We need a small tethered swimming robot with thrusters for the student pool contest. A poolside computer finds balloons moored under water in the robot's own video and steers it onto them to burst them. We'd build about 10 a year as a teaching kit. Cost matters: somewhere between cheap and middling, with student labour. It's a public event, so give it some bath-toy character that people can spot at the surface.

It has to go ahead, turn, dive and rise, in up to 2 m of water (IP68, half an hour down), and make at least 0.25 m/s ahead. I want 0.4 hours at full thrust. Our chargers are for 11.1 V packs, and I'd like it to draw around 25 W flat out. Keep it under 2 kg, and make it fit a 600 x 450 x 400 mm crate with everything but the tether attached. The computer talks USB to the camera and RS-485 to the controls. People swim near it, so there must be a stop button at the poolside, and it must float up by itself when the power goes.

Students are rough. It should take a 50 N sideways knock on whatever does the bursting, 50 N from a hand on a thruster, and 40 N when somebody hauls it out by the tether. Anything sharp must be covered on land, and the robot's weight must never rest on it. They should be able to charge it and change a dead thruster without opening the dry part, and see from outside if water has got in.

## Design

**What the pool asks for**

At 2 m the water presses with 0.2 bar. That is mild for a thick wall but enough to find every bad seal, so the fewer seams the better. A robot that rises by itself must be slightly lighter than water, so mass and displaced volume have to match within grams and the trim must be adjustable. The handling loads, 50 N and 40 N, are far above the few newtons of thrust, so they size the structure.

Ten robots a year pay for no moulds. Flat pieces are cut from sheet, shaped ones are printed, and the hull, the pods and the metal spike are machined.

**Striking downward**

The balloons are moored below the surface. A forward spike would need the camera to look ahead, and its weight would pull the bow down. A downward spike lets one camera look straight down, and its weight becomes the keel. The rod is 9.5 mm stainless, 180 long, about 100 g (71 mm² x 180 mm x 8 g/cm³). A brass needle holder at its foot adds about 30 g.

The camera sits 110 mm ahead of the spike. Its 120 degree lens sees about 40 degrees to each side in water, and the needle points lie 23 degrees aft, so the balloon stays in view until it is struck.

**Four thrusters at a slant**

Two thrusters lying flat and two upright would also give every motion. They would push ahead with only 2 x 1.3 = 2.6 N. Four thrusters slanted 22 degrees, the upper pair down and the lower pair up, give 4 x 1.3 x cos 22° = 4.8 N ahead. Side against side turns the robot, and upper against lower dives it. The 1.3 N each is an estimate.

For speed, I take 0.03 m² of frontal area, somewhat more than the pieces add up to, and a drag coefficient of 1.2. At 0.25 m/s that is ½ x 1000 x 0.25² x 1.2 x 0.03 = 1.1 N. The rest is reserve for the tether.

The price is paid in the dive. The thrust lines meet about 73 mm ahead of the centre of buoyancy, so diving dips the bow. At full thrust the moment is 4 x 1.3 x sin 22° x 73 = 142 N mm, against roughly 192 from the keel, and drag on the deck adds to it. So the dive runs with the upper pair at half thrust and the lower at a third astern.

**One thruster, four times**

Each propeller needs about 5 mN m at 5,000 rpm. A size 180 brushed motor, 9,000 rpm free and 16 mN m at stall on 12 V, gives 14.8 x (1 - 5,000/8,325) = 5.9 mN m at that speed on 11.1 V. The shaft seal takes 0.7. It fits without a gearbox, and the motor's own bushes carry the shaft, with an acetal washer for the thrust.

The motor is bedded in a turned, anodised aluminium pod, 24 mm outside with a 1.75 mm wall, which leads its heat to the water. Lip seal seat and motor pilot are cut in one chucking, so the shaft runs true in the seal. The 38 mm propeller turns in a 40 mm duct. Duct, clamp, saddle, nose cone and propeller are sintered nylon.

**A dry box without a seam**

A tube with end caps is the usual pressure hull. To take a board 68 mm wide it needs a bore of about 75 mm, and over 180 mm that is 0.8 litres. A flat box room of 182 x 84 x 32 mm is 0.49 litres, which saves some 300 g of ballast. The hull is milled from one ABS block, with blind bosses so that no screw pierces the floor.

The lid is 4 mm clear polycarbonate. A sun panel and a camera shade cover its middle, but a strip 10 mm wide stays clear along each side of the room, where water inside shows. Twelve screws stand outside a 2.5 mm silicone cord squeezed 24%. A relief valve opens at 0.1 bar, which limits the lift on the lid to about 170 N, or 14 N a screw.

**Deck, fins and trim**

Deck, fins and thruster plates are 4 mm ABS, which weighs little in water. A tab through each fin and plate carries the vertical load. Nylon cleats above and below the deck hold the corner square: 50 N on the duct's outer rim, 59 mm outside the fin's inner face, over screws 16 mm apart in height, is 184 N on two screws.

Two foam floats of 128 x 44 x 15 mm make up for the metal. Stainless plates on three pairs of studs set lift, list and pitch, at 0.06 N each. Two hollow printed ducks, on lid and tail, give the bath-toy look and some lift.

**The spike on land**

An index plunger locks the rod in a nylon socket, so the spike comes out without tools. A printed sheath covers all three needles and stops on the holder's ledge, so the weight passes the points by. While swimming it rides on a peg on the socket.

**Power and cables**

A three-cell 1,300 mAh pack feeds four H-bridges and an Arduino Nano on one board. A relay cuts the motors when the poolside button is pressed or the tether is cut. Charge comes down the tether through a bimetal switch against the pack that opens at 45 C; the valve's cap is out meanwhile.

The tether is two 4 mm cables, one USB and one with seven cores for control. A ribbed clamp on the tail takes their pull. Each motor lead is spliced to a pigtail outside the hull, and each pigtail is potted in its gland so that a cut lead pipes no water in.

**Assembly and service**

Thrusters are built first, then screwed to their plates. The hull is filled, closed and vacuum-tested off the deck, because the deck later hides the glands from a spanner. Then come deck, hull, fins, plates, splices and trim. A dead thruster is changed at two band screws and one splice, with the hull shut.

**Check against the brief**

- Crate: met. About 470 x 388 x 333 mm with lead loops and the sheath on the spike.
- Mass: met by estimate, 1.63 kg with cables. The cage, its sheath and the feet must stay within the 0.37 kg left, and foam must make up their weight in water.
- 2 m, IP68: to be tested by vacuum and a 30 minute soak. The lid sees about 5 MPa, the 3 mm hull floor about 8.
- 0.25 m/s: to be tested; thrust and drag are estimates.
- 0.4 h: to be tested. A fresh pack gives 1.3 Ah / 2.3 A = 0.57 h on paper, and 0.4 h x 2.3 A = 0.92 Ah is 71% of its charge. A 1,000 mAh pack would fall short once it had lost more than 8%. The larger one is 81 mm long and covers the cradle's screws, so these lie sunk in the cradle's floor. That leaves 14 mm for a finger between the cradle and the pack's plug.
- Around 25 W on 11.1 V: met, 4 x 0.55 A x 11.1 V = 24.4 W for the motors and about 1 W for the electronics.
- 50 N on the spike: to be tested. At the holder's foot it makes 8.3 N m at the socket's mouth, which is about 115 MPa in the rod at the plunger's hole and 18 MPa at the socket's root. The deck round the socket takes this moment too, and its stress has still to be worked out. Missed for the 1 mm needles themselves: they bend and are replaced. Shorter needles must stand inside a blunt cage that takes the knock, with a sheath that goes over it. Even if the cage reaches down to where the long points are now, 62 mm below the holder's foot, that makes 8.3 + 50 x 0.062 = 11.4 N m, or about 158 MPa in the rod and 25 MPa in the socket; whether a balloon still bulges in as far as the needles' points has to be tested.
- 50 N on a thruster: missed. The duct sits 33 mm behind the saddle's middle and the bands are only 14 mm apart, so the duct's own band takes 25 + 50 x 33.5 / 14 = 145 N. Its ears bear that only if the bands' grip keeps the pod from rolling. A foot on the duct must be screwed to the thruster plate from outside and take load and roll off the bands; a plain key would let it tip, as the duct's axis stands 29 mm off the plate. Its size, and the way for a screwdriver past the duct, have to be worked out, and the upper duct's foot must not bar the way to the lower thruster's band screws.
- 40 N on the tether: to be tested, as the grip depends on the jackets.
- USB and RS-485: to be tested. The RS-485 transceiver stands on the board, just aft of the battery's cradle. A plain USB cable reaches only about 5 m; a longer tether needs a repeater in it, so the buyer must say how long it has to be.
- Poolside stop: to be tested. On the robot's side a relay on the board cuts the motors when its loop in the tether opens. The button is a bought one that latches, with a break contact in that loop. It sits on the poolside box, the rest of which is still to be designed.
- Turn, dive and rise: to be tested; the dive is held only at part thrust.
- Bath-toy character at the surface: met by the lid duck, whose head stands out of the water: 0.1 N of spare lift holds up 10 ml, and the head is 7 ml. The tail duck stays under it.
- Floats up unpowered: to be tested at each trim, as only 0.1 N is to spare. Small foam floats are tied along the tether until it hovers, or its weight would use that up. So would 10 ml of water piped in by a cut tether: its cables must be potted in their gland like the pigtails, which isn't drawn yet.
- Covered points: missed if the robot is hauled out unsheathed, as it can then land on them, and in the water they are bare among swimmers. The cage must keep the robot's weight off them, but a finger gets in wherever a balloon does, so while the sheath is off swimmers must stay behind a rope that the robot's tether is too short to reach. The buyer has yet to say whether the contest allows that.
- Thruster change with the hull shut: met; the duct's foot will add its own screws to the two of the bands.
- Charging without opening the dry part: missed in part. The lid stays on, but the relief valve's cap has to be screwed out. It must stay in, and the valve alone let out a failing pack's gas; until a test has shown that the valve is large enough, the cap comes out for charging.
- The buyer's chargers: not shown to fit. They must give 12.6 V at 0.5 A without a balancing lead, as the pack balances its own cells.
- Seeing water inside: met, through the clear strips beside the lid's panel.
- Bursting: to be tested. At rest the robot presses with only about 0.45 N, so the run has to do it.
- Cost: not costed. The milled hull takes the most machining. Parts and machine hours must be priced before release.

Two more weak spots stay open: a gland can only be retightened with the hull off the deck, which needs slots for a spanner, and on land the robot lies on a thruster and the sheath's foot, so it needs a stand under the deck.

The needles' cage with its sheath, the ducts' feet, the potting in the tether's gland, the spanner slots and the stand are not in the model below, and I won't release it without them.

design.py (build123d, millimetres) builds the pieces and their assembly, and ends with product, the parts list, where each made piece names the folder of its shop programs. Its other words: bodies: what moves as one, the first standing still; joins: how the copies of a body hold; joints: a tree, each at 0 in the pose drawn; cables: drawn only; order: each copy with the way it comes from, and how far; show: about six seconds of the product at work; yearly: how many are made in a year; spec: the ratings, loads, sizes and flows of such a product; drives: what moves each axis; tools: tool points with their payload; balances: it walks, flies, swims or balances. Part 1 of 3:

FILE: design.py
"""Tethered swimming robot that bursts balloons with a downward spike.

The bow points to +x and the long tail to -x. Four ducted thrusters stand at a slant outside two fins:
together they drive it ahead, side against side they turn it, upper against lower they dive it.
"""
from math import atan2, cos, degrees, pi, radians, sin, tan

from build123d import *


BASE = (Align.CENTER, Align.CENTER, Align.MIN)
TOP = (Align.CENTER, Align.CENTER, Align.MAX)
SIDES = (-1, 1)  # starboard, port

# ---- Fasteners: M3 stainless throughout
M3, M3_CLEAR, M3_SINK, SUNK_HEAD = 3, 3.4, 6.8, 6.72
SINK = (M3_SINK - SUNK_HEAD) / 2  # a countersunk head lies this far under the face
NUT_FLATS, NUT_HEXAGON, NUT_H, WASHER_D, WASHER_T = 5.5, 2.4, 4, 7, 0.5  # every nut has a nylon insert
INSERT_D, INSERT_L, INSERT_HOLE = 4, 4, 5
LEAD_IN = 0.4

# ---- Deck, fins and thruster plates. Heights count from the top of the deck, x from the middle of the hull.
SHEET = 4
TAIL_X, TAIL_HALF, TAIL_R = -267, 43, 5
WAIST = (-192, 53)  # where the tail's straight edge runs into the sweep
WING_AFT, WING_FORE, WING_Y = -47, 72, 135
BOW_X = 100
TAB_X, TAB_L, TAB_PLAY = 39, 24, 0.3
CLEAT, CLEAT_PITCH, CLEAT_SEAT, NUT_PLAY = (30, 14, 12), 18, 6, 0.3  # long, wide, high; each nut bears on 6 of nylon
NUT_NIB, NUT_NIB_AT = 0.3, 2.2  # a nib on each flank of a side nut's slot: its height, and how far from the screw
CLEATS = [(-21, 1), (42, -1)]  # x, and whether it lies on the deck or under it
CLEAT_Y, CLEAT_LEVER = WING_Y - CLEAT[1] / 2, (SHEET + CLEAT[2]) / 2
FIN_BOLT, *PLATE_BOLTS = [(x + e * CLEAT_PITCH / 2, over * CLEAT_LEVER) for x, over in CLEATS for e in SIDES]  # the aftmost misses the plate
FIN_TIP, FIN_NOSE, FIN_PEAKS = (-125, 3), (88, 3), [(14, -33), (12, 41)]  # corners before rounding, from the deck's middle plane
FIN_TIP_R, FIN_PEAK_R = 3.5, 25
PLATE_OUTLINE = [(7, 47), (68, 24), (88, 7), (75, -8), (52, -22), (-28, -36), (-39, -20)]
PLATE_R = 4
PLATE_Y = WING_Y + 2 * SHEET  # outer face of a thruster plate
FLOAT_AT, FLOAT_SIZE, FLOAT_R = (6, 98), (128, 44, 15), 2

# ---- Hull and lid: all outlines share four corner centres
CORNER_X, CORNER_Y = 79, 30
ROOM_R, WALL, SEAL_R, BOLT_R, FLANGE_R = 12, 3, 16, 24, 31
HULL_R = ROOM_R + WALL
HULL_H, FLANGE_T, FLOOR_T, BILGE_R = 35, 6, 3, 4
HULL_X, HULL_Y = CORNER_X + HULL_R, CORNER_Y + HULL_R
CORD, GROOVE_W, GROOVE_DEPTH = 2.5, 3.2, 1.9  # the cord is squeezed 24 %
LID_T, LID_EDGE, BOLT_PITCH = 4, 0.5, 47
LID_TOP = HULL_H + LID_T
BOLT_CORNER = BOLT_R * cos(radians(45))
LID_BOLTS = (
    [(x, s * (CORNER_Y + BOLT_R)) for s in SIDES for x in (-BOLT_PITCH, 0, BOLT_PITCH)]
    + [(e * (CORNER_X + BOLT_CORNER), s * (CORNER_Y + BOLT_CORNER)) for e in SIDES for s in SIDES]
    + [(e * (CORNER_X + BOLT_R), 0) for e in SIDES]
)
BOSS_D, BOSS_TOP, BOSS_Y = 10, 8, 26
HULL_BOLT_X, BOARD_BOLT_X, CRADLE_BOLT_X = 48, 69, 36
HULL_BOLTS = [(e * HULL_BOLT_X, s * BOSS_Y) for e in SIDES for s in SIDES]
BOARD_BOLTS = [(e * BOARD_BOLT_X, s * BOSS_Y) for e in SIDES for s in SIDES]
CRADLE_BOLTS = [(e * CRADLE_BOLT_X, 0) for e in SIDES]
PORT_PITCH, PORT_Z, PORT_HOLE = 54, 18, 12.2  # for M12 x 1.5 glands
PORTS_X = (-PORT_PITCH, 0, PORT_PITCH)
STERN_PORT_Z, STERN_HOLE = 16, 16.2  # for an M16 x 1.5 gland
PORT_SEAT_D, STERN_SEAT_D, PORT_WALL = 18, 22.5, 2  # spot faces leave the wall that a gland's thread can clamp
SEAT_DEPTH = WALL - PORT_WALL
WINDOW_X, WINDOW_HOLE, WINDOW_D, WINDOW_T, WINDOW_SPIGOT, GLUE_GAP = 80, 14, 19, SHEET, 5, 0.1  # in the floor
PANEL_AFT, PANEL_FORE, PANEL_HALF, PANEL_T, PANEL_NOTCH = -76, 77, 32, 1, (12, 13)
SHADE_L, SHADE_T, SHADE_NOTCH = 31, 3, 9

# ---- Cable glands: entry thread, spanner size, height, hexagon, neck, seal, bore, locknut's spanner size
SIDE_GLAND = dict(d=12, flats=15, high=21, hexagon=5, neck=12.4, seal=9.8, bore=7, nut=18)
STERN_GLAND = dict(d=16, flats=19, high=23, hexagon=5.5, neck=16.1, seal=13.2, bore=10, nut=22)
GLAND_THREAD_L, GLAND_RING, LOCKNUT_H = 7, 1, 5
LEAD_D, TETHER_D, TETHER_GAP = 3, 4, 4.4
SENSOR_D, SENSOR_OUT, SEAL_SQUEEZE = 7, 23, 0.4
GLAND_WAY_PLAY, BLOCKED_JACKET = 0.4, 4  # a pigtail's jacket ends this far inside the resin in its gland's bore
SPLICE_D, SPLICE_L, SPLICE_LAP = 5, 40, 11  # the sleeve is bonded to each jacket over the lap
CORE_SLEEVE_D, CORE_SLEEVE_L, SPLICE_STAGGER, CORE_PITCH = 1.8, 8, 9, 1.5  # over solder joints 4 long

# ---- Relief valve, in the aft port on the port side
VALVE = dict(d=12, flats=15, high=20, hexagon=5, neck=13, seal=10, bore=7, nut=18)  # its body takes an M10 cap
CAP_RING, CAP_HEAD_L, CAP_GUARD, CAP_SEAT_T, CAP_BORE = 0.8, 8, 4, 2, 7.5
CAP_HOLES, CAP_HOLE_D, CAP_HOLE_R, UMBRELLA_D, UMBRELLA_H, UMBRELLA_STEM_D = 6, 2, 2.5, 8.5, 1.5, 1.8

# ---- Thruster. Its own z runs from the duct's mouth to the nose, its own -x toward the plate.
SLANT, STAND_OFF = 22, 29
UPPER_MOUTH, LOWER_MOUTH = (3, 33), (-33, -29)
DUCT_D, DUCT_WALL, DUCT_L, STRUT_W, STRUTS = 44, 2, 15, 12, 3
BAND_D, BAND_W, BAND_Z, BAND_PITCH, BAND_PLAY, BAND_SLIT = 30, 8, 30, 14, 0.1, 7
EAR_FACE, EAR_X = 7.6, -22
BANDS_Z = (BAND_Z + BAND_W / 2, BAND_Z + BAND_W / 2 + BAND_PITCH)
SADDLE_W, SADDLE_BASE, SADDLE_PITCH, SADDLE_POST, TONGUE_T, TONGUE_H = 9, 2.6, 32, 7.6, 5, 11.6
TONGUE_BACK = BAND_SLIT / 2 - TONGUE_T  # the tongue lies against one ear and leaves the other 2 to close
SADDLE_Z = sum(BANDS_Z) / 2
SADDLE_BOLTS_Z = [SADDLE_Z + e * SADDLE_PITCH / 2 for e in SIDES]
POD_D, POD_COLLAR_D, POD_FACE_Z, POD_END_Z, POD_EDGE = 24, 26, 14, 55, 2
POD_BORE, BOSS_HOLE, BOSS_HOLE_L = 20.5, 6.15, 1.7  # for the can and the bearing boss of a size 180 motor
LIP_SEAL_D, LIP_SEAL_L, LIP_SEAL_SINK, LIP_SEAL_PRESS = 6, 2.5, 0.4, 0.15
MOTOR_D, MOTOR_FLATS, MOTOR_L, MOTOR_CAP = 20.4, 15.4, 32, 5  # size 180
MOTOR_BOSS_D, MOTOR_BOSS_H, MOTOR_TAB_X, MOTOR_TAB_L = 6.1, 1.6, 6.2, 2.5
MOTOR_Z = POD_FACE_Z + LIP_SEAL_SINK + LIP_SEAL_L + MOTOR_BOSS_H  # the seal stops on the motor's boss
SHAFT_D, SHAFT_L = 2, 14.5
CONE_RIM, CONE_L, CONE_TIP_D, CONE_KEY_L, CONE_KEY_W, CONE_ROOM_D = 1, 9, 8, 8, 8, 16
BOOT_D, BOOT_L, BOOT_NECK_D, BOOT_NECK_L = 6.5, 4, 5, 2
POTTED_JACKET, CORE_D = 5, 1
PROP_D, PROP_PITCH, HUB_D, HUB_Z, HUB_END_Z, HUB_R = 38, 20, 22, 1, 13.3, 2.5
BLADE_Z, BLADE_ROWS = 7.5, [(8.5, 12, 2.4), (16.5, 15.5, 1.7), (20, 12, 1.4)]  # radius, chord, thickness
PROP_BORE, PROP_BORE_Z, SET_SCREW_Z, SET_SCREW_L, HUB_INSERT_SINK = 2.05, 3.5, 8, 10, 0.5
KEY_HOLE = 2.5  # in the duct, for the set screws' key
THRUST_WASHER_D, THRUST_WASHER_T = 10, 0.5

# ---- Ducks: hollow floats. Rows are x, half width, underside, back.
DUCK_ROWS = [(-28, 1.5, 13, 16), (-24, 7.5, 8, 16), (-17, 14, 2, 16), (-8, 19, -2, 16.5), (3, 21, -3, 17),
             (14, 18.5, -2, 16.5), (22, 12, 1, 14.5), (26, 5.5, 4.5, 11.5), (27, 1.5, 7, 9)]
DUCK_ROOM_ROWS = [(-19, 6, 8, 13.5), (-15, 12.5, 3.5, 14.5), (-8, 17.3, -0.5, 15), (3, 19.4, -1.5, 15.4),
                  (14, 16.7, -0.3, 14.8), (20, 11.5, 2.5, 13), (23, 5.5, 5.5, 10.5)]
DUCK_WALL, DUCK_HEAD, DUCK_HEAD_D, DUCK_NECK_R = 1.6, (4, 0, 17), 24, 2
BEAK_ROWS = [(11, 6.5, 17.5, 23), (16, 6, 18.5, 23), (19, 4.5, 19.5, 22.8), (20.5, 2, 20.5, 22.4)]
DUCK_KEY, DUCK_KEY_X, DUCK_KEY_H, DUCK_DRAIN_D, DUCK_DRAIN_X = (10, 6), 7, 0.9, 6, -3.5
LID_DUCK_X, TAIL_DUCK_X = 2, -231

# ---- Spike
SPIKE_X, ROD_D, ROD_L = -30, 9.5, 180
ROD_PIN, ROD_HOLE, ROD_HOLE_DEPTH = 15, 4.1, 4.2  # the plunger's hole is blind, so the spike locks one way only
ROD_RING_Z, ROD_RING_BORE, ROD_RING_CORD, ROD_GROOVE_D, ROD_GROOVE_W = 5, 6, 2, 6.4, 2.6  # squeezed 15 % in the socket
SOCKET_D, SOCKET_BORE, SOCKET_DEPTH, SOCKET_FLOOR, SOCKET_ROOT_R, SOCKET_VENT = 18, 9.8, 24, 3, 2, 3
SOCKET_FLANGE_D, SOCKET_FLANGE_T, SOCKET_PITCH = 48, 5, 26
PLUNGER_D, PLUNGER_PITCH, PLUNGER_THREAD_L, PLUNGER_FLATS, PLUNGER_HEXAGON = 8, 1.25, 15, 10, 5  # index plunger M8
PLUNGER_INSERT_D, PLUNGER_INSERT_L, PLUNGER_CLEAR = 9, 12, 8.4
PLUNGER_PIN, PLUNGER_TRAVEL, KNOB_D, KNOB_H, PLUNGER_BOSS_D, PLUNGER_SEAT = 4, 4, 18, 17, 16, 20
PEG_OUT, PEG_NECK_D = 22, 12  # the sheath's peg
ROD_TOP = -SHEET - SOCKET_FLOOR
HOLDER_D, HOLDER_RIM_L, HOLDER_LEDGE, HOLDER_NECK_D, HOLDER_L = 20, 8, (16, 13), 11, 20  # the ledge: diameter, depth
HOLDER_BORE, TIP_DEPTH, NOSE_BORE, NOSE_DEPTH, NOSE_PLAY, NOSE_FLAT = 9.6, 10, 5, 7, 0.2, 2
TIP_ROWS = [(0, -HOLDER_L, HOLDER_NECK_D), (3, -24, 8)]  # x, z, diameter
TIP_SLANT, TIP_NOSE_L, TIP_NOSE_D = 18, 12, 5
NEEDLE_D, NEEDLE_HOLE, NEEDLE_Y, LONG_NEEDLE, SHORT_NEEDLE, NEEDLE_SEAT = 1, 1.1, 6.5, 80, 30, 8
NEEDLE_TOP, NEEDLE_SCREW_Z, NEEDLE_SCREW_L = -2, -5.5, 3
NOSE_SCREW_Z = NOSE_DEPTH / 2 - HOLDER_L
TIP_TOP = ROD_TOP - ROD_L + TIP_DEPTH
DECK_Z = LONG_NEEDLE - NEEDLE_TOP - TIP_TOP  # the long needles' points are the lowest place
SHEATH_WALL, SHEATH_PLAY, SHEATH_CORE_D, SHEATH_FLUTE, SHEATH_SPARE, SHEATH_DRAIN = 1.6, 0.3, 13, 7, 3, 3
SHEATH_LIP, FINGER_W, FINGER_SLIT, FINGER_BARB = 3, 8, 1, 0.5

# ---- Tether clamp and trim weights
CLAMP_AT, CLAMP_JAW, CLAMP_GAP, CLAMP_PITCH = (-202, 31), (20, 27, 5), 1, 17
CLAMP_RIB_W, CLAMP_RIB_PITCH, CLAMP_PINCH, CLAMP_PLAY = 3, 9, 0.8, 0.4
CLAMP_H = 2 * CLAMP_JAW[2] + CLAMP_GAP
TRIM_SIZE, TRIM_PITCH, TRIM_STUD_L = (14, 32, 2), 14, 20  # each pair of studs takes up to five plates
# Seats are x, y, plates. The tail's sets the pitch; the wings' lie abreast of the centre of buoyancy and set lift and list
TRIM_SEATS = [(-229, 0, 1), *[(-10, s * FLOAT_AT[1], 2) for s in SIDES]]

# ---- Inside the hull
BOARD_SIZE, BOARD_R, BOARD_HOLE = (148, 68, 1.6), 3, 3.2
BOARD_TOP = BOSS_TOP + BOARD_SIZE[2]
BATTERY, BATTERY_R, BATTERY_LEAD_Y = (81, 35, 20), 3, 12
FOOT_T, FOOT_D = 2.6, 9
CRADLE_WALL, CRADLE_FLOOR, CRADLE_PLAY, CRADLE_H = 1.6, 3.2, 0.4, 10
PAD = (40, 16, 3)  # foam under the lid, squeezed 27 % on the battery
CUTOUT, CUTOUT_AT, CUTOUT_LEAD, CUTOUT_PITCH = (5.4, 13.5, 2.4), (-20, -2), 10.5, 2.54  # thermal switch under the battery
CUTOUT_PLAY, GAP_PAD_T = 1, 1  # the battery squeezes the gap pad 20 %
CAMERA_BOARD, CAMERA_PLUG, CAMERA_PITCH, LENS_D, LENS_L = (20, 24, 1.2), (4.5, 9, 4.5), 19, 10, 10
BRACKET_SIZE, TAPPING_D, TAPPING_PILOT = (16, 28, 6), 2.2, 1.9
NANO_AT, NANO_BOARD, NANO_ROWS, NANO_PINS, NANO_PITCH, NANO_LIFT = (54, 0), (18, 43, 1.6), 15.24, 15, 2.54, 2.5
XH_PITCH, XH_REACH, XH_DEEP, XH_HIGH, XH_AXIS, XH_PLUG_OUT, XH_PIN = 2.5, 9.2, 7, 6.1, 3.2, 3, 0.64  # JST XH
XH_LOCK_X, XH_LOCK = 7, 0.35
SOCKET_Y, MOTOR_SOCKET_BACK = 26.5, 25.2
# Sockets: ways, middle of the pin row, the way that the mouth faces along x
SOCKETS = {
    "J1": (2, (PORTS_X[1] - MOTOR_SOCKET_BACK, -SOCKET_Y), 1),  # starboard upper motor
    "J2": (2, (PORTS_X[2] - MOTOR_SOCKET_BACK, -SOCKET_Y), 1),  # starboard lower motor
    "J3": (2, (PORTS_X[1] - MOTOR_SOCKET_BACK, SOCKET_Y), 1),  # port upper motor
    "J4": (2, (PORTS_X[2] - MOTOR_SOCKET_BACK, SOCKET_Y), 1),  # port lower motor
    "J5": (5, (-59, 13.5), 1),  # battery
    "J6": (7, (-54, -5.25), -1),  # tether
    "J7": (4, (-32.5, -SOCKET_Y), -1),  # pressure sensor
}
UPRIGHT = "J5"  # its mouth faces up instead, with room for a finger fore and aft of the plug
RELAY, RELAY_AT, TRANSCEIVER_AT = (20.5, 7.2, 15.3), (17, 26.5), (-48, -10)


# ================================================================ frame
def thruster_axis(mouth, slant, along):
    """x and z of a place on a thruster's axis."""
    return mouth[0] + along * cos(radians(slant)), mouth[1] + along * sin(radians(slant))


THRUSTER_SEATS = [(UPPER_MOUTH, -SLANT), (LOWER_MOUTH, SLANT)]
SADDLE_HOLES = [thruster_axis(mouth, slant, z) for mouth, slant in THRUSTER_SEATS for z in SADDLE_BOLTS_Z]
SPIKE_BOLTS = [(SPIKE_X + e * SOCKET_PITCH / 2, s * SOCKET_PITCH / 2) for e in SIDES for s in SIDES]
CLAMP_BOLTS = [(CLAMP_AT[0], CLAMP_AT[1] + s * CLAMP_PITCH / 2) for s in SIDES]
TRIM_BOLTS = [(x, y + s * TRIM_PITCH / 2) for x, y, _ in TRIM_SEATS for s in SIDES]
CLEAT_BOLTS = [(x, s * CLEAT_Y) for s in SIDES for x, _ in CLEATS]


def duck_key(x):
    """The cut-out that locates a duck standing at x."""
    with BuildSketch() as key:
        with Locations((x + DUCK_KEY_X, 0)):
            SlotOverall(DUCK_KEY[0] + 2 * TAB_PLAY, DUCK_KEY[1] + 2 * TAB_PLAY)
    return key.sketch


def make_deck():
    with BuildPart() as deck:
        with BuildSketch() as outline:
            with BuildLine():
                edge = Line((TAIL_X, TAIL_HALF), WAIST)
                TangentArc(WAIST, (WING_AFT, WING_Y), tangent=edge % 1)
                Line((WING_AFT, WING_Y), (WING_FORE, WING_Y))
                mirror(about=Plane.XZ)
                ThreePointArc((WING_FORE, WING_Y), (BOW_X, 0), (WING_FORE, -WING_Y))
                Line((TAIL_X, TAIL_HALF), (TAIL_X, -TAIL_HALF))
            make_face()
            fillet(outline.vertices().group_by(Axis.X)[0], TAIL_R)
            with Locations((TAB_X, 0)):  # a tab through each fin and thruster plate
                RectangleRounded(TAB_L, 2 * (PLATE_Y - TAB_PLAY), 1)
            with Locations((WINDOW_X, 0)):
                Circle((WINDOW_D + 1) / 2, mode=Mode.SUBTRACT)
            with Locations(*HULL_BOLTS, *CLAMP_BOLTS, *CLEAT_BOLTS):
                Circle(M3_CLEAR / 2, mode=Mode.SUBTRACT)
            with Locations(*TRIM_BOLTS):
                Circle(INSERT_D / 2, mode=Mode.SUBTRACT)
            add(duck_key(TAIL_DUCK_X), mode=Mode.SUBTRACT)
        extrude(amount=-SHEET)
        with Locations(*SPIKE_BOLTS):
            CounterSinkHole(M3_CLEAR / 2, M3_SINK / 2, counter_sink_angle=90)
    return deck.part


def make_fin():
    """Drawn flat, with y = 0 on the deck's middle plane."""
    with BuildPart() as fin:
        with BuildSketch() as outline:
            Polygon(FIN_TIP, FIN_PEAKS[0], FIN_NOSE, FIN_PEAKS[1], align=None)
            fillet(outline.vertices().sort_by(Axis.X)[1:3], FIN_PEAK_R)
            corners = outline.vertices().sort_by(Axis.X)
            fillet([corners[0], corners[-1]], FIN_TIP_R)
            with Locations((TAB_X, 0)):
                Rectangle(TAB_L + TAB_PLAY, SHEET + TAB_PLAY, mode=Mode.SUBTRACT)
            with Locations(FIN_BOLT, *PLATE_BOLTS):
                Circle(M3_CLEAR / 2, mode=Mode.SUBTRACT)
        extrude(amount=SHEET)
    return fin.part


PLATE_SADDLE_HOLES = [(x, z + SHEET / 2) for x, z in SADDLE_HOLES]


def make_starboard_plate():
    """Drawn flat like the fin; the countersinks are on its underside, which lies against the fin."""
    with BuildPart() as plate:
        with BuildSketch() as outline:
            Polygon(*reversed(PLATE_OUTLINE), align=None)
            fillet(outline.vertices(), PLATE_R)
            with Locations((TAB_X, 0)):
                Rectangle(TAB_L + TAB_PLAY, SHEET + TAB_PLAY, mode=Mode.SUBTRACT)
            with Locations(*PLATE_BOLTS):
                Circle(M3_CLEAR / 2, mode=Mode.SUBTRACT)
        extrude(amount=SHEET)
        with Locations(*[Location((x, y, 0), (180, 0, 0)) for x, y in PLATE_SADDLE_HOLES]):
            CounterSinkHole(M3_CLEAR / 2, M3_SINK / 2, counter_sink_angle=90)
    return plate.part


def make_port_plate():
    with BuildPart() as plate:
        add(make_starboard_plate())
        mirror(about=Plane.XY.offset(SHEET / 2), mode=Mode.REPLACE)
    return plate.part


CLEAT_TOP = Plane((0, 0, CLEAT_SEAT), x_dir=(0, 1, 0), z_dir=(0, 0, 1))
CLEAT_SIDES = [Plane((e * CLEAT_PITCH / 2, CLEAT[1] / 2 - CLEAT_SEAT, CLEAT[2] / 2), x_dir=(0, 0, 1), z_dir=(0, -1, 0)) for e in SIDES]


def make_cleat():
    """Joins fin and deck in their corner: z = 0 lies on the deck and +y against the fin.

    The deck's nut lies in an open pocket. The two side nuts are captive: each clicks past two nibs into a slot that the deck then shuts,
    and the wall behind it takes the push of the screw.
    """
    across = NUT_FLATS + NUT_PLAY
    with BuildPart() as cleat:
        Box(*CLEAT, align=BASE)
        fillet(cleat.edges().filter_by(Axis.Z), 1.5)
        with BuildSketch(CLEAT_TOP):
            RegularPolygon(across / 2, 6, major_radius=False)
        extrude(amount=CLEAT[2], mode=Mode.SUBTRACT)
        with BuildSketch(*CLEAT_SIDES):
            RegularPolygon(across / 2, 6, major_radius=False)
            Rectangle(CLEAT[2], across, align=(Align.MAX, Align.CENTER))
            with Locations((-NUT_NIB_AT, 0)), GridLocations(0, across + 2 * NUT_NIB, 1, 2):
                Circle(2 * NUT_NIB, mode=Mode.SUBTRACT)
        extrude(amount=NUT_H + NUT_PLAY, mode=Mode.SUBTRACT)
        with Locations(CLEAT_TOP, *CLEAT_SIDES):
            Hole(M3_CLEAR / 2, CLEAT[1])
    return cleat.part


def make_float():
    """Rigid closed-cell foam, which keeps its lift at depth; it makes up for the metal pods and the ballast on the spike."""
    with BuildPart() as pad:
        with BuildSketch():
            RectangleRounded(FLOAT_SIZE[0], FLOAT_SIZE[1], FLOAT_R)
        extrude(amount=FLOAT_SIZE[2])
    return pad.part


def make_tether_clamp():
    """One of two like jaws, its back on z = 0. Their ribs alternate, so each cable snakes through four pinches; a gap is left to close."""
    long, wide, high = CLAMP_JAW
    channel, floor = TETHER_GAP + TETHER_D + 2 * CLAMP_PLAY, (CLAMP_H - TETHER_D - CLAMP_PLAY) / 2
    with BuildPart() as jaw:
        with BuildSketch():
            RectangleRounded(long, wide, 4)
            with GridLocations(0, CLAMP_PITCH, 1, 2):
                Circle(M3_CLEAR / 2, mode=Mode.SUBTRACT)
        extrude(amount=high)
        with BuildSketch(Plane.YZ):  # both cables lie side by side in one channel
            with Locations((0, floor)):
                RectangleRounded(channel, high, 1, align=(Align.CENTER, Align.MIN))
        extrude(amount=long, both=True, mode=Mode.SUBTRACT)
        with BuildSketch(Plane.XZ):  # each round rib squeezes them a fifth against the other jaw's floor
            with Locations((-CLAMP_RIB_PITCH / 4, floor + CLAMP_PLAY + CLAMP_PINCH - CLAMP_RIB_W / 2)), GridLocations(CLAMP_RIB_PITCH, 0, 2, 1):
                Circle(CLAMP_RIB_W / 2)
        extrude(amount=channel / 2 + 1, both=True)
    return jaw.part


def make_trim_weight():
    with BuildPart() as weight:
        with BuildSketch():
            RectangleRounded(TRIM_SIZE[0], TRIM_SIZE[1], 3)
            with GridLocations(0, TRIM_PITCH, 1, 2):
                Circle(M3_CLEAR / 2, mode=Mode.SUBTRACT)
        extrude(amount=TRIM_SIZE[2])
    return weight.part


# ================================================================ pressure hull
def hull_outline(radius):
    with BuildSketch() as outline:
        RectangleRounded(2 * (CORNER_X + radius), 2 * (CORNER_Y + radius), radius)
    return outline.sketch


def blind_hole(diameter, depth):
    """A drilled hole with its 118 degree point, from z = 0 down."""
    r = diameter / 2
    with BuildPart() as hole:
        with BuildSketch(Plane.XZ):
            Polygon((0, 0), (0, -depth - r / tan(radians(59))), (r, -depth), (r, 0), align=None)
        revolve(axis=Axis.Z)
    return hole.part


def make_hull():
    with BuildPart() as hull:
        extrude(hull_outline(HULL_R), HULL_H)
        fillet(hull.edges().group_by(Axis.Z)[0], BILGE_R)
        extrude(Plane.XY.offset(HULL_H) * hull_outline(FLANGE_R), -FLANGE_T)
        extrude(Plane.XY.offset(FLOOR_T) * hull_outline(ROOM_R), HULL_H, mode=Mode.SUBTRACT)
        with BuildSketch(Plane.XY.offset(HULL_H)):  # seal groove
            add(hull_outline(SEAL_R + GROOVE_W / 2))
            add(hull_outline(SEAL_R - GROOVE_W / 2), mode=Mode.SUBTRACT)
        extrude(amount=-GROOVE_DEPTH, mode=Mode.SUBTRACT)
        with BuildSketch(Plane.XY.offset(FLOOR_T)):  # bosses: no screw goes through the floor
            with Locations(*HULL_BOLTS, *BOARD_BOLTS, *CRADLE_BOLTS):
                Circle(BOSS_D / 2)
        extrude(amount=BOSS_TOP - FLOOR_T)
        with Locations(*[(x, y, HULL_H) for x, y in LID_BOLTS]):
            Cylinder(INSERT_D / 2, FLANGE_T, align=TOP, mode=Mode.SUBTRACT)
        with Locations(*[(x, y, BOSS_TOP) for x, y in BOARD_BOLTS + CRADLE_BOLTS], *[Location((x, y, 0), (180, 0, 0)) for x, y in HULL_BOLTS]):
            add(blind_hole(INSERT_D, INSERT_HOLE), mode=Mode.SUBTRACT)
        with Locations(*[Plane((x, s * HULL_Y, PORT_Z), z_dir=(0, s, 0)) for x in PORTS_X for s in SIDES]):
            CounterBoreHole(PORT_HOLE / 2, PORT_SEAT_D / 2, SEAT_DEPTH, 2 * WALL)
        with Locations(Plane((-HULL_X, 0, STERN_PORT_Z), z_dir=(-1, 0, 0))):
            CounterBoreHole(STERN_HOLE / 2, STERN_SEAT_D / 2, SEAT_DEPTH, 2 * WALL)
        with Locations((WINDOW_X, 0, FLOOR_T)):
            Hole(WINDOW_HOLE / 2, FLOOR_T)
    return hull.part


def make_lid():
    with BuildPart() as lid:
        extrude(hull_outline(FLANGE_R), LID_T)
        chamfer(lid.edges().group_by(Axis.Z)[-1], LID_EDGE)
        with Locations(*[(x, y, LID_T) for x, y in LID_BOLTS]):
            Hole(M3_CLEAR / 2)
    return lid.part


def make_lid_seal():
    """An O-ring, laid round the groove."""
    path = hull_outline(SEAL_R).wire()
    with BuildPart() as seal:
        with BuildSketch(Plane(path @ 0, z_dir=path % 0)):
            Circle(CORD / 2)
        sweep(path=path)
    return seal.part


def make_window():
    """The spigot is bonded in the floor, and the water presses the rim onto its seat. The rim ends flush with the deck, so it traps no bubble."""
    with BuildPart() as window:
        Cylinder(WINDOW_D / 2, WINDOW_T, align=BASE)
        Cylinder((WINDOW_HOLE - GLUE_GAP) / 2, WINDOW_SPIGOT, align=TOP)
        rims = window.edges().filter_by(GeomType.CIRCLE).sort_by(Axis.Z)
        chamfer([rims[0], rims[-1]], LEAD_IN)
    return window.part


def make_lid_panel():
    """Keeps the sun off the battery and the board."""
    with BuildPart() as panel:
        with BuildSketch() as outline:
            with Locations((PANEL_AFT, 0)):
                Rectangle(PANEL_FORE - PANEL_AFT, 2 * PANEL_HALF, align=(Align.MIN, Align.CENTER))
            with Locations((PANEL_AFT, PANEL_HALF)):
                Rectangle(*PANEL_NOTCH, align=(Align.MIN, Align.MAX), mode=Mode.SUBTRACT)
            fillet(outline.vertices(), 1)
            add(duck_key(LID_DUCK_X), mode=Mode.SUBTRACT)
        extrude(amount=PANEL_T)
    return panel.part


def make_camera_shade():
    """Covers the lid above the camera; the bow screw lies sunk in its notch."""
    with BuildPart() as shade:
        with BuildSketch() as outline:
            with Locations((PANEL_FORE, 0)):
                Rectangle(SHADE_L, 2 * PANEL_HALF, align=(Align.MIN, Align.CENTER))
            with Locations((CORNER_X + BOLT_R + SHADE_L / 2, 0)):
                SlotCenterToCenter(SHADE_L, SHADE_NOTCH, mode=Mode.SUBTRACT)
            fillet([v for v in outline.vertices() if abs(v.Y) > SHADE_NOTCH], 2)
        extrude(amount=SHADE_T)
    return shade.part


def hexagon(flats, z, high):
    with BuildPart() as prism:
        with Locations((0, 0, z)):
            Cylinder(0.578 * flats, high, align=BASE)
        chamfer(prism.faces().sort_by(Axis.Z)[-1].edges(), 0.05 * flats)
        with BuildSketch(Plane.XY.offset(z)):
            RegularPolygon(flats / 2, 6, major_radius=False)
        extrude(amount=high, mode=Mode.INTERSECT)
    return prism.part


def make_gland_body(g=SIDE_GLAND):
    r, top, end, way = g["d"] / 2, 0.66 * g["high"], -GLAND_THREAD_L, g["bore"] / 2 + GLAND_WAY_PLAY
    with BuildPart() as body:
        add(hexagon(g["flats"], GLAND_RING, g["hexagon"] - GLAND_RING))
        with BuildSketch(Plane.XZ):  # entry thread below, neck for the dome nut above
            Polygon((0, end), (r - 0.7, end), (r, end + 0.7), (r, GLAND_RING + 0.5), (g["neck"] / 2, GLAND_RING + 0.5), (g["neck"] / 2, top), (0, top), align=None)
        revolve(axis=Axis.Z)
        with BuildSketch(Plane.XZ):  # cable bore and the seal's pocket
            Polygon((0, end), (way, end), (way, g["hexagon"]), (g["seal"] / 2, g["hexagon"]), (g["seal"] / 2, top), (0, top), align=None)
        revolve(axis=Axis.Z, mode=Mode.SUBTRACT)
    return body.part


def gland_rubbers(g, bore, places):
    """The insert as the dome closes it on what it grips, and the sealing ring under the hexagon."""
    r, top = g["seal"] / 2 - 0.05, 0.93 * g["high"]
    with BuildPart() as seal:
        with BuildSketch(Plane.XZ):
            Polygon((0, g["hexagon"]), (r, g["hexagon"]), (r, 0.7 * g["high"]), (g["bore"] / 2 + 0.6, top), (0, top), align=None)
        revolve(axis=Axis.Z)
        with Locations(*places):
            Cylinder(bore / 2, g["high"], align=BASE, mode=Mode.SUBTRACT)
        with BuildSketch():
            Circle(g["flats"] / 2)
            Circle(g["d"] / 2 + 0.1, mode=Mode.SUBTRACT)
        extrude(amount=GLAND_RING)
    return seal.part


def make_lead_seal():
    return gland_rubbers(SIDE_GLAND, LEAD_D - SEAL_SQUEEZE, [(0, 0)])


def make_port_seal():
    return gland_rubbers(SIDE_GLAND, SENSOR_D - SEAL_SQUEEZE, [(0, 0)])


def make_stern_seal():
    return gland_rubbers(STERN_GLAND, TETHER_D - SEAL_SQUEEZE, [(0, s * TETHER_GAP / 2) for s in SIDES])


def make_gland_dome(g=SIDE_GLAND):
    low, mouth, high, r = g["hexagon"] + 1, g["bore"] / 2 + 0.7, g["high"], 0.48 * g["flats"]
    with BuildPart() as nut:
        add(hexagon(g["flats"], low, 0.64 * high - low))
        with BuildSketch(Plane.XZ):  # the rounded dome
            with BuildLine():
                Polyline((0, low), (r, low), (r, 0.7 * high))
                RadiusArc((r, 0.7 * high), (mouth + 0.5, high), -0.42 * g["flats"])
                Polyline((mouth + 0.5, high), (0, high), (0, low))
            make_face()
        revolve(axis=Axis.Z)
        with BuildSketch(Plane.XZ):  # thread, then the cone that squeezes the seal
            Polygon((0, low), (g["neck"] / 2 + 0.05, low), (g["neck"] / 2 + 0.05, 0.67 * high), (g["seal"] / 2, 0.7 * high + 0.1), (mouth, 0.93 * high), (mouth, high), (0, high), align=None)
        revolve(axis=Axis.Z, mode=Mode.SUBTRACT)
    return nut.part


def make_gland_locknut(g=SIDE_GLAND):
    with BuildPart() as nut:
        add(hexagon(g["nut"], PORT_WALL, LOCKNUT_H), rotation=(180, 0, 0))
        Cylinder(g["d"] / 2 + 0.05, g["high"], align=TOP, mode=Mode.SUBTRACT)
    return nut.part


def make_stern_gland_body():
    return make_gland_body(STERN_GLAND)


def make_stern_gland_dome():
    return make_gland_dome(STERN_GLAND)


def make_stern_gland_locknut():
    return make_gland_locknut(STERN_GLAND)


def make_pressure_sensor():
    """A gel-filled sensor potted in a tube, gripped by a gland."""
    with BuildPart() as sensor:
        with Locations((0, 0, SENSOR_OUT)):
            Cylinder(SENSOR_D / 2, SENSOR_OUT + GLAND_THREAD_L, align=TOP)
        chamfer(sensor.edges().filter_by(GeomType.CIRCLE), 0.8)
        with Locations((0, 0, SENSOR_OUT)):
            Cylinder(1.3, 1, align=TOP, mode=Mode.SUBTRACT)
    return sensor.part


PIGTAIL_END_Z = SIDE_GLAND["hexagon"] - BLOCKED_JACKET
PIGTAIL_CORES = [(Vector(e * XH_PITCH / 2, 0, -GLAND_THREAD_L), Vector(e * CORE_PITCH / 2, 0, PIGTAIL_END_Z)) for e in SIDES]


def make_gland_potting():
    """Fills a lead gland's primed bore behind the seal, and keeps a cut lead or a weeping splice from piping water into the hull.

    The jacket ends in it, and each core is bared and tinned solid for 3 in it, so that nothing wicks between the strands either.
    """
    with BuildPart() as potting:
        with Locations((0, 0, SIDE_GLAND["hexagon"])):
            Cylinder(SIDE_GLAND["bore"] / 2 + GLAND_WAY_PLAY, SIDE_GLAND["hexagon"] + GLAND_THREAD_L, align=TOP)
            Hole(LEAD_D / 2, BLOCKED_JACKET)
        for mouth, jacket in PIGTAIL_CORES:
            with Locations(Plane((mouth + jacket) / 2, z_dir=jacket - mouth)):
                Cylinder(CORE_D / 2, (jacket - mouth).length + CORE_D, mode=Mode.SUBTRACT)
    return potting.part


CORE_JOINTS = [(e * CORE_PITCH / 2, 0, e * SPLICE_STAGGER / 2) for e in SIDES]


def make_core_sleeve():
    """Shrunk over one core's solder joint; the two of a splice are staggered."""
    with BuildPart() as sleeve:
        Cylinder(CORE_SLEEVE_D / 2, CORE_SLEEVE_L)
        Hole(CORE_D / 2)
    return sleeve.part


def make_lead_splice():
    """Shrunk over both core sleeves and both jackets; its adhesive fills the room between. A thruster is changed here, with the hull shut."""
    with BuildPart() as sleeve:
        Cylinder(SPLICE_D / 2, SPLICE_L)
        chamfer(sleeve.edges().filter_by(GeomType.CIRCLE), 0.5)
        with Locations(*[Plane((0, 0, e * SPLICE_L / 2), z_dir=(0, 0, e)) for e in SIDES]):
            Cylinder(LEAD_D / 2, SPLICE_LAP, align=TOP, mode=Mode.SUBTRACT)
        with GridLocations(CORE_PITCH, 0, 2, 1):
            Cylinder(CORE_D / 2, SPLICE_L, mode=Mode.SUBTRACT)
        with Locations(*CORE_JOINTS):
            Cylinder(CORE_SLEEVE_D / 2, CORE_SLEEVE_L, mode=Mode.SUBTRACT)
    return sleeve.part


def make_valve_body():
    return make_gland_body(VALVE)


CAP_HEAD_Z = 0.66 * VALVE["high"] + CAP_RING
CAP_SEAT_Z = CAP_HEAD_Z + CAP_HEAD_L - CAP_GUARD


def make_valve_cap():
    """Carries the umbrella's seat behind a guard rim. It is screwed out by hand for charging and for the vacuum test."""
    with BuildPart() as cap:
        with Locations((0, 0, CAP_HEAD_Z)):
            Cylinder(VALVE["neck"] / 2, CAP_HEAD_L, align=BASE)
            Cylinder(VALVE["seal"] / 2, CAP_HEAD_Z - VALVE["hexagon"] - 1, align=TOP)
        rims = cap.edges().filter_by(GeomType.CIRCLE).sort_by(Axis.Z)
        chamfer([rims[0], rims[-1]], LEAD_IN)
        with Locations((0, 0, CAP_HEAD_Z + 1)), PolarLocations(VALVE["neck"] / 2 + 0.2, 12):  # grip flutes
            Cylinder(0.7, CAP_HEAD_L, align=BASE, mode=Mode.SUBTRACT)
        with Locations((0, 0, CAP_SEAT_Z - CAP_SEAT_T)):
            Cylinder(CAP_BORE / 2, CAP_SEAT_Z, align=TOP, mode=Mode.SUBTRACT)
        with Locations((0, 0, CAP_SEAT_Z)):
            Cylinder(VALVE["seal"] / 2, CAP_GUARD, align=BASE, mode=Mode.SUBTRACT)
            Hole(UMBRELLA_STEM_D / 2)
            with PolarLocations(CAP_HOLE_R, CAP_HOLES):
                Hole(CAP_HOLE_D / 2)
    return cap.part


def make_valve_umbrella():
    """Its stem holds it taut over the seat's holes: the water presses it shut, and 0.1 bar inside lifts its rim."""
    r, stem, under = UMBRELLA_D / 2, UMBRELLA_STEM_D / 2, CAP_SEAT_Z - CAP_SEAT_T
    with BuildPart() as umbrella:
        with BuildSketch(Plane.XZ):
            Polygon((0, under - 1.5), (stem, under - 1.5), (stem + 0.5, under), (stem, under), (stem, CAP_SEAT_Z), (r, CAP_SEAT_Z),
                    (r, CAP_SEAT_Z + 0.4), (stem, CAP_SEAT_Z + UMBRELLA_H), (0, CAP_SEAT_Z + UMBRELLA_H), align=None)
        revolve(axis=Axis.Z)
    return umbrella.part


def make_valve_seal():
    """The rings under the hexagon and under the cap, as they are squeezed."""
    with BuildPart() as seal:
        for outside, bore, z, high in ((VALVE["flats"], VALVE["d"], 0, GLAND_RING), (VALVE["neck"], VALVE["seal"], CAP_HEAD_Z - CAP_RING, CAP_RING)):
            with BuildSketch(Plane.XY.offset(z)):
                Circle(outside / 2)
                Circle(bore / 2 + 0.1, mode=Mode.SUBTRACT)
            extrude(amount=high)
    return seal.part


# ================================================================ thruster
def make_pod_clamp():
    """A slit band from z = 0 up. Its screw holds one ear fast on the saddle's tongue; the nut draws the other in until the pod is gripped."""
    with BuildPart() as band:
        with BuildSketch():
            Circle(BAND_D / 2)
            Rectangle(-EAR_X, 2 * EAR_FACE, align=(Align.MAX, Align.CENTER))
        extrude(amount=BAND_W)
        with Locations((EAR_X, 0, BAND_W / 2)):
            Cylinder(BAND_W / 2, 2 * EAR_FACE, rotation=(90, 0, 0))
            Cylinder(M3_CLEAR / 2, 2 * EAR_FACE, rotation=(90, 0, 0), mode=Mode.SUBTRACT)
        with BuildSketch(Plane.XZ):  # bore, with a lead-in
            r = (POD_D + BAND_PLAY) / 2
            Polygon((0, 0), (r + LEAD_IN, 0), (r, LEAD_IN), (r, BAND_W), (0, BAND_W), align=None)
        revolve(axis=Axis.Z, mode=Mode.SUBTRACT)
        Box(STAND_OFF, BAND_SLIT, BAND_W, align=(Align.MAX, Align.CENTER, Align.MIN), mode=Mode.SUBTRACT)
    return band.part


def make_duct():
    """Ring, three struts and the first band in one piece."""
    r, bore = DUCT_D / 2, DUCT_D / 2 - DUCT_WALL
    with BuildPart() as duct:
        with BuildSketch(Plane.XZ):  # the cone that the struts are cut from
            Polygon((bore, DUCT_L), (r, DUCT_L), (r, DUCT_L + 1), (BAND_D / 2, BAND_Z + 2), (POD_COLLAR_D / 2 + 0.3, BAND_Z + 2), (POD_COLLAR_D / 2 + 0.3, BAND_Z - 1.5), align=None)
        revolve(axis=Axis.Z)
        with BuildSketch():
            with PolarLocations(r / 2 + 2, STRUTS):
                Rectangle(r, STRUT_W)
        extrude(amount=BAND_Z + BAND_W, mode=Mode.INTERSECT)
        with BuildSketch(Plane.XZ) as ring:
            with Locations((bore, 0)):
                Rectangle(DUCT_WALL, DUCT_L, align=(Align.MIN, Align.MIN))
            chamfer(ring.vertices().group_by(Axis.Y)[0], LEAD_IN)
        revolve(axis=Axis.Z)
        with Locations(Plane((r, 0, SET_SCREW_Z), z_dir=(1, 0, 0))):
            Hole(KEY_HOLE / 2, 2 * DUCT_WALL)
        with Locations((0, 0, BAND_Z)):
            add(make_pod_clamp())
    return duct.part


def make_saddle():
    """Stands on the thruster plate at z = 0, along x. The bands' screws come from +y into inserts in its tongue."""
    with BuildPart() as saddle:
        with BuildSketch():
            with Locations((0, TONGUE_BACK)):
                Rectangle(SADDLE_PITCH - SADDLE_W + 3, TONGUE_T, align=(Align.CENTER, Align.MIN))
        extrude(amount=TONGUE_H)
        chamfer(saddle.edges().group_by(Axis.Z)[-1], 0.6)
        with BuildSketch():
            SlotCenterToCenter(SADDLE_PITCH, SADDLE_W)
        extrude(amount=SADDLE_BASE)
        with GridLocations(SADDLE_PITCH, 0, 2, 1):
            Cylinder(SADDLE_W / 2, SADDLE_POST, align=BASE)
        with Locations(Plane((0, TONGUE_BACK, STAND_OFF + EAR_X), x_dir=(1, 0, 0), z_dir=(0, -1, 0))), GridLocations(BAND_PITCH, 0, 2, 1):
            CounterBoreHole(M3_CLEAR / 2, INSERT_D / 2, INSERT_L, TONGUE_T)
        with GridLocations(SADDLE_PITCH, 0, 2, 1):
            Cylinder(INSERT_D / 2, INSERT_HOLE + 1, align=BASE, mode=Mode.SUBTRACT)
    return saddle.part


def make_pod():
    """The motor's dry housing, which leads its heat to the water. Seal and bearing boss sit in two bores reamed in line; the collar stops on the first band."""
    r, collar, bore, seat, pilot, c = POD_D / 2, POD_COLLAR_D / 2, POD_BORE / 2, LIP_SEAL_D / 2, BOSS_HOLE / 2, LEAD_IN
    with BuildPart() as pod:
        with BuildSketch(Plane.XZ) as section:
            Polygon((seat + c, POD_FACE_Z), (collar, POD_FACE_Z), (collar, BAND_Z), (r, BAND_Z), (r, POD_END_Z - c), (r - c, POD_END_Z),
                    (bore + c, POD_END_Z), (bore, POD_END_Z - c), (bore, MOTOR_Z), (pilot, MOTOR_Z), (pilot, MOTOR_Z - BOSS_HOLE_L),
                    (seat, MOTOR_Z - BOSS_HOLE_L), (seat, POD_FACE_Z + c), align=None)
            fillet(section.vertices().group_by(Axis.Y)[0].sort_by(Axis.X)[-1], POD_EDGE)
        revolve(axis=Axis.Z)
    return pod.part


MOTOR_BACK_Z = MOTOR_Z + MOTOR_L
CONE_TIP_Z = POD_END_Z + CONE_L
POTTING_TOP = CONE_TIP_Z - BOOT_NECK_L
JACKET_END_Z = POTTING_TOP - POTTED_JACKET
CONE_ROOM = [(CONE_ROOM_D / 2, MOTOR_BACK_Z), (CONE_ROOM_D / 2, POD_END_Z), (BOOT_NECK_D / 2, POTTING_TOP - 2), (BOOT_NECK_D / 2, POTTING_TOP)]
CORES = [(Vector(e * CORE_D / 2, 0, JACKET_END_Z + CORE_D / 2), Vector(e * MOTOR_TAB_X, 0, MOTOR_BACK_Z + MOTOR_TAB_L - CORE_D / 2)) for e in SIDES]


def make_nose_cone():
    """Bonded into the pod. It holds the motor down, and two keys along the motor's flats take its torque."""
    spigot, rim = (POD_BORE - 2 * GLUE_GAP) / 2, POD_END_Z + CONE_RIM
    with BuildPart() as cone:
        with BuildSketch(Plane.XY.offset(MOTOR_BACK_Z)):
            Circle(spigot)
            Rectangle(CONE_KEY_W, POD_BORE, mode=Mode.INTERSECT)
            Rectangle(POD_BORE, MOTOR_FLATS + 2 * GLUE_GAP, mode=Mode.SUBTRACT)
        extrude(amount=-CONE_KEY_L)
        with BuildSketch(Plane.XZ):
            with BuildLine():
                Polyline((CONE_TIP_D / 2, CONE_TIP_Z), (BOOT_NECK_D / 2, CONE_TIP_Z), *reversed(CONE_ROOM),
                         (spigot, MOTOR_BACK_Z), (spigot, POD_END_Z), (POD_D / 2, POD_END_Z), (POD_D / 2, rim))
                RadiusArc((POD_D / 2, rim), (CONE_TIP_D / 2, CONE_TIP_Z), POD_D * 0.6)
            make_face()
        revolve(axis=Axis.Z)
    return cone.part


def make_potting():
    """Injected through the cone's tip, onto tape that shuts the motor's end bell.

    It seals and anchors jacket, cores and solder joints, so no water wicks along the lead.
    """
    with BuildPart() as potting:
        with BuildSketch(Plane.XZ):
            Polygon((0, MOTOR_BACK_Z), *CONE_ROOM, (0, POTTING_TOP), align=None)
        revolve(axis=Axis.Z)
        with Locations((0, 0, MOTOR_Z)):
            add(make_motor(), mode=Mode.SUBTRACT)
        with Locations((0, 0, POTTING_TOP)):
            Hole(LEAD_D / 2, POTTED_JACKET)
        for jacket, tab in CORES:
            with Locations(Plane(jacket, z_dir=jacket - tab)):
                Hole(CORE_D / 2, (jacket - tab).length)
    return potting.part


def make_boot():
    """Tight on the lead, and pushed into the wet potting."""
    with BuildPart() as boot:
        Cone(BOOT_D / 2, BOOT_NECK_D / 2, BOOT_L, align=BASE)
        Cylinder((BOOT_NECK_D - GLUE_GAP) / 2, BOOT_NECK_L, align=TOP)
        Hole((LEAD_D - SEAL_SQUEEZE) / 2)
    return boot.part


def make_motor():
    """Its face lies on z = 0, the can above, the shaft below."""
    with BuildPart() as motor:
        for less, z, high in ((0, 0, MOTOR_L - MOTOR_CAP), (0.6, MOTOR_L - MOTOR_CAP, MOTOR_CAP)):  # can, end bell
            with BuildSketch(Plane.XY.offset(z)):
                Circle((MOTOR_D - less) / 2)
                Rectangle(MOTOR_D, MOTOR_FLATS - less, mode=Mode.INTERSECT)
            extrude(amount=high)
        fillet(motor.edges().group_by(Axis.Z)[0], 0.9)
        Cylinder(MOTOR_BOSS_D / 2, MOTOR_BOSS_H, align=TOP)
        with Locations((0, 0, MOTOR_L)):
            Cylinder(MOTOR_BOSS_D / 2, MOTOR_BOSS_H, align=BASE)
            with GridLocations(2 * MOTOR_TAB_X, 0, 2, 1):
                Box(0.4, 2, MOTOR_TAB_L, align=BASE)
        with Locations((0, 0, MOTOR_L - 1)):
            Cylinder(SHAFT_D / 2 + 0.02, 2 * MOTOR_L, align=TOP, mode=Mode.SUBTRACT)
    return motor.part


def make_motor_shaft():
    """Round and chamfered, so that it passes the seal's lip without nicking it."""
    with BuildPart() as shaft:
        with Locations((0, 0, -SHAFT_L)):
            Cylinder(SHAFT_D / 2, SHAFT_L + MOTOR_L - 1.2, align=BASE)
        chamfer(shaft.edges().group_by(Axis.Z)[0], 0.2)
    return shaft.part


def make_lip_seal():
    """The open side of the lip faces the water."""
    r, shaft = (LIP_SEAL_D + LIP_SEAL_PRESS) / 2, SHAFT_D / 2
    with BuildPart() as seal:
        with BuildSketch(Plane.XZ):
            Polygon((r, 0), (r, LIP_SEAL_L), (shaft + 0.3, LIP_SEAL_L), (shaft, 0.9), (shaft, 0.4), (shaft + 0.6, 0.4),
                    (shaft + 0.9, LIP_SEAL_L - 0.8), (r - 0.7, LIP_SEAL_L - 0.8), (r - 0.7, 0), align=None)
        revolve(axis=Axis.Z)
    return seal.part


def make_thrust_washer():
    with BuildPart() as washer:
        Cylinder(THRUST_WASHER_D / 2, THRUST_WASHER_T, align=BASE)
        Hole(SHAFT_D / 2 + 0.1)
    return washer.part

def make_right_propeller():
    """Two blades of constant pitch on a hub that fairs into the pod; two set screws grip the shaft from opposite sides and balance each other."""
    with BuildPart() as blade:
        for radius, chord, thick in BLADE_ROWS:
            with BuildSketch(Plane((0, radius, BLADE_Z), x_dir=(-1, 0, 0), z_dir=(0, 1, 0))):
                Ellipse(chord / 2, thick / 2, rotation=degrees(atan2(PROP_PITCH, 2 * pi * radius)))
        loft()
        Cylinder(PROP_D / 2, DUCT_L, align=BASE, mode=Mode.INTERSECT)
    with BuildPart() as propeller:
        with Locations((0, 0, HUB_Z)):
            Cylinder(HUB_D / 2, HUB_END_Z - HUB_Z, align=BASE)
        fillet(propeller.edges().group_by(Axis.Z)[0], HUB_R)
        with PolarLocations(0, 2):
            add(blade.part)
        with Locations((0, 0, HUB_END_Z)):
            add(blind_hole(PROP_BORE, HUB_END_Z - PROP_BORE_Z), mode=Mode.SUBTRACT)
        with Locations(*[Plane((e * HUB_D / 2, 0, SET_SCREW_Z), z_dir=(e, 0, 0)) for e in SIDES]):  # the inserts' pockets, and the set screws' way to the shaft
            CounterBoreHole(M3_CLEAR / 2, INSERT_D / 2, INSERT_HOLE, HUB_D / 2)
    return propeller.part


def make_left_propeller():
    with BuildPart() as propeller:
        add(make_right_propeller())
        mirror(about=Plane.XZ, mode=Mode.REPLACE)
    return propeller.part


# ================================================================ ducks and spike
def lofted(rows):
    """A smooth body along x through upright ellipses."""
    with BuildPart() as body:
        for x, half, low, high in rows:
            with BuildSketch(Plane.YZ.offset(x)):
                with Locations((0, (low + high) / 2)):
                    Ellipse(half, (high - low) / 2 - 0.01)
        loft()
    return body.part


def make_duck():
    """A hollow float; the adhesive under its flat base closes the drain."""
    with BuildPart() as room:
        add(lofted(DUCK_ROOM_ROWS))
        with Locations(DUCK_HEAD):
            Sphere(DUCK_HEAD_D / 2 - DUCK_WALL, rotation=(0, 0, 180))
        split(bisect_by=Plane.XY.offset(DUCK_WALL))
    with BuildPart() as duck:
        add(lofted(DUCK_ROWS))
        split(bisect_by=Plane.XY)
        with Locations(DUCK_HEAD):
            Sphere(DUCK_HEAD_D / 2, rotation=(0, 0, 180))
        fillet(duck.faces().filter_by(GeomType.SPHERE).edges().filter_by(GeomType.BSPLINE), DUCK_NECK_R)
        add(lofted(BEAK_ROWS))
        add(room.part, mode=Mode.SUBTRACT)
        with BuildSketch():
            with Locations((DUCK_KEY_X, 0)):
                SlotOverall(*DUCK_KEY)
        extrude(amount=-DUCK_KEY_H)
        with Locations((DUCK_DRAIN_X, 0, 0)):
            Cylinder(DUCK_DRAIN_D / 2, 4 * DUCK_WALL, mode=Mode.SUBTRACT)
    return duck.part


PLUNGER = Plane((PLUNGER_SEAT, 0, SOCKET_FLOOR + ROD_PIN), x_dir=(0, 1, 0), z_dir=(1, 0, 0))
PEG = Plane((0, -PEG_OUT, SOCKET_FLOOR + ROD_PIN), x_dir=(-1, 0, 0), z_dir=(0, 1, 0))


def sheath_peg():
    """The needle holder's outline with a key for its nose, on a neck that reaches the socket."""
    r, (ledge, ledge_l), pilot, c = HOLDER_D / 2, HOLDER_LEDGE, SHEATH_CORE_D / 2 - SHEATH_PLAY, LEAD_IN
    with BuildPart() as peg:
        with BuildSketch(Plane.XZ):
            Polygon((0, PEG_OUT), (0, -HOLDER_L), (pilot - c, -HOLDER_L), (pilot, c - HOLDER_L), (pilot, -ledge_l), (ledge / 2, -ledge_l),
                    (r, -HOLDER_RIM_L), (r, -c), (r - c, 0), (PEG_NECK_D / 2, 0), (PEG_NECK_D / 2, PEG_OUT), align=None)
        revolve(axis=Axis.Z)
        with Locations((0, 0, -HOLDER_RIM_L)):
            Box(ledge / 2 + 1, SHEATH_FLUTE - 2 * SHEATH_PLAY, HOLDER_L - HOLDER_RIM_L - 1, align=(Align.MIN, Align.CENTER, Align.MAX))
    return peg.part


def make_spike_socket():
    """Its flange lies on z = 0, and it hangs from the deck upside down. The plunger's boss looks forward and the sheath's peg to port."""
    high = SOCKET_FLOOR + SOCKET_DEPTH
    with BuildPart() as socket:
        with BuildSketch():
            Circle(SOCKET_FLANGE_D / 2)
            with GridLocations(SOCKET_PITCH, SOCKET_PITCH, 2, 2):
                Circle(M3_CLEAR / 2, mode=Mode.SUBTRACT)
        extrude(amount=SOCKET_FLANGE_T)
        Cylinder(SOCKET_D / 2, high, align=BASE)
        fillet([e for e in socket.edges().filter_by(GeomType.CIRCLE).group_by(Axis.Z)[1] if abs(e.radius - SOCKET_D / 2) < 0.1], SOCKET_ROOT_R)
        with Locations(PEG):
            add(sheath_peg())
        with Locations(PLUNGER):
            Cylinder(PLUNGER_BOSS_D / 2, PLUNGER_SEAT, align=TOP)
            CounterBoreHole(PLUNGER_CLEAR / 2, PLUNGER_INSERT_D / 2, PLUNGER_INSERT_L + 1, PLUNGER_SEAT)
        with Locations((0, 0, high)):
            CounterSinkHole(SOCKET_BORE / 2, SOCKET_BORE / 2 + 2 * LEAD_IN, SOCKET_DEPTH, 60)
        Cylinder(SOCKET_VENT / 2, SOCKET_FLOOR, align=BASE, mode=Mode.SUBTRACT)  # lets out the water ahead of the rod's O-ring
        Box(SOCKET_FLANGE_D, SOCKET_VENT + 1, 1, align=BASE, mode=Mode.SUBTRACT)
    return socket.part


def make_spike_rod():
    """Solid stainless steel: it is the keel too."""
    with BuildPart() as rod:
        Cylinder(ROD_D / 2, ROD_L, align=TOP)
        chamfer(rod.edges().filter_by(GeomType.CIRCLE), LEAD_IN)
        with BuildSketch(Plane.XZ):  # the O-ring's groove
            with Locations((ROD_GROOVE_D / 2, -ROD_RING_Z)):
                Rectangle(ROD_D, ROD_GROOVE_W, align=(Align.MIN, Align.CENTER))
        revolve(axis=Axis.Z, mode=Mode.SUBTRACT)
        with Locations(Plane((ROD_D / 2, 0, -ROD_PIN), z_dir=(1, 0, 0))):
            add(blind_hole(ROD_HOLE, ROD_HOLE_DEPTH), mode=Mode.SUBTRACT)
            CounterSinkHole(ROD_HOLE / 2, ROD_HOLE / 2 + LEAD_IN, ROD_HOLE_DEPTH / 2, 90)
    return rod.part


def make_rod_ring():
    """Drags in the socket with about 10 N, so that the spike, which weighs 1.4 N with its sheath, stays in while the plunger is drawn."""
    with BuildPart() as ring:
        Torus((ROD_RING_BORE + ROD_RING_CORD) / 2, ROD_RING_CORD / 2)
    return ring.part


def make_plunger_body():
    with BuildPart() as body:
        Cylinder(PLUNGER_D / 2, PLUNGER_THREAD_L, align=TOP)
        chamfer(body.edges().group_by(Axis.Z)[0], 0.6)
        add(hexagon(PLUNGER_FLATS, 0, PLUNGER_HEXAGON))
        Hole(PLUNGER_PIN / 2 + 0.03)
    return body.part


def make_plunger_pin():
    """Captive in its body, and sprung into the rod with 4 to 10 N."""
    low, r = PLUNGER_HEXAGON + 0.3, KNOB_D / 2
    with BuildPart() as pin:
        with Locations((0, 0, low)):
            Cylinder(PLUNGER_PIN / 2, low + PLUNGER_THREAD_L + PLUNGER_TRAVEL, align=TOP)
        chamfer(pin.edges().group_by(Axis.Z)[0], 0.3)
        with BuildSketch(Plane.XZ):  # knob
            with BuildLine():
                neck = Spline((0.62 * r, low), (0.94 * r, low + 0.55 * KNOB_H), tangents=((-0.1, 1), (1, 0.9)))
                rim = ThreePointArc(neck @ 1, (r, low + 0.65 * KNOB_H), (0.93 * r, low + 0.76 * KNOB_H))
                crown = Spline(rim @ 1, (0, low + KNOB_H), tangents=((-0.6, 0.5), (-1, 0)))
                Polyline(crown @ 1, (0, low), neck @ 0)
            make_face()
        revolve(axis=Axis.Z)
    return pin.part


TIP_WAY = Vector(sin(radians(TIP_SLANT)), 0, -cos(radians(TIP_SLANT)))
TIP_NOSE = Plane(Vector(TIP_ROWS[-1][0], 0, TIP_ROWS[-1][1]) + TIP_WAY * TIP_NOSE_L, x_dir=(0, 1, 0), z_dir=TIP_WAY)


NEEDLE_SCREWS = [  # where each set screw's tip bears: on the two long needles, and on the flat of the nose's spigot
    *[Plane((0, s * (NEEDLE_Y + NEEDLE_D / 2), NEEDLE_SCREW_Z), z_dir=(0, s, 0)) for s in SIDES], Plane((NOSE_FLAT, 0, NOSE_SCREW_Z), z_dir=(1, 0, 0))]
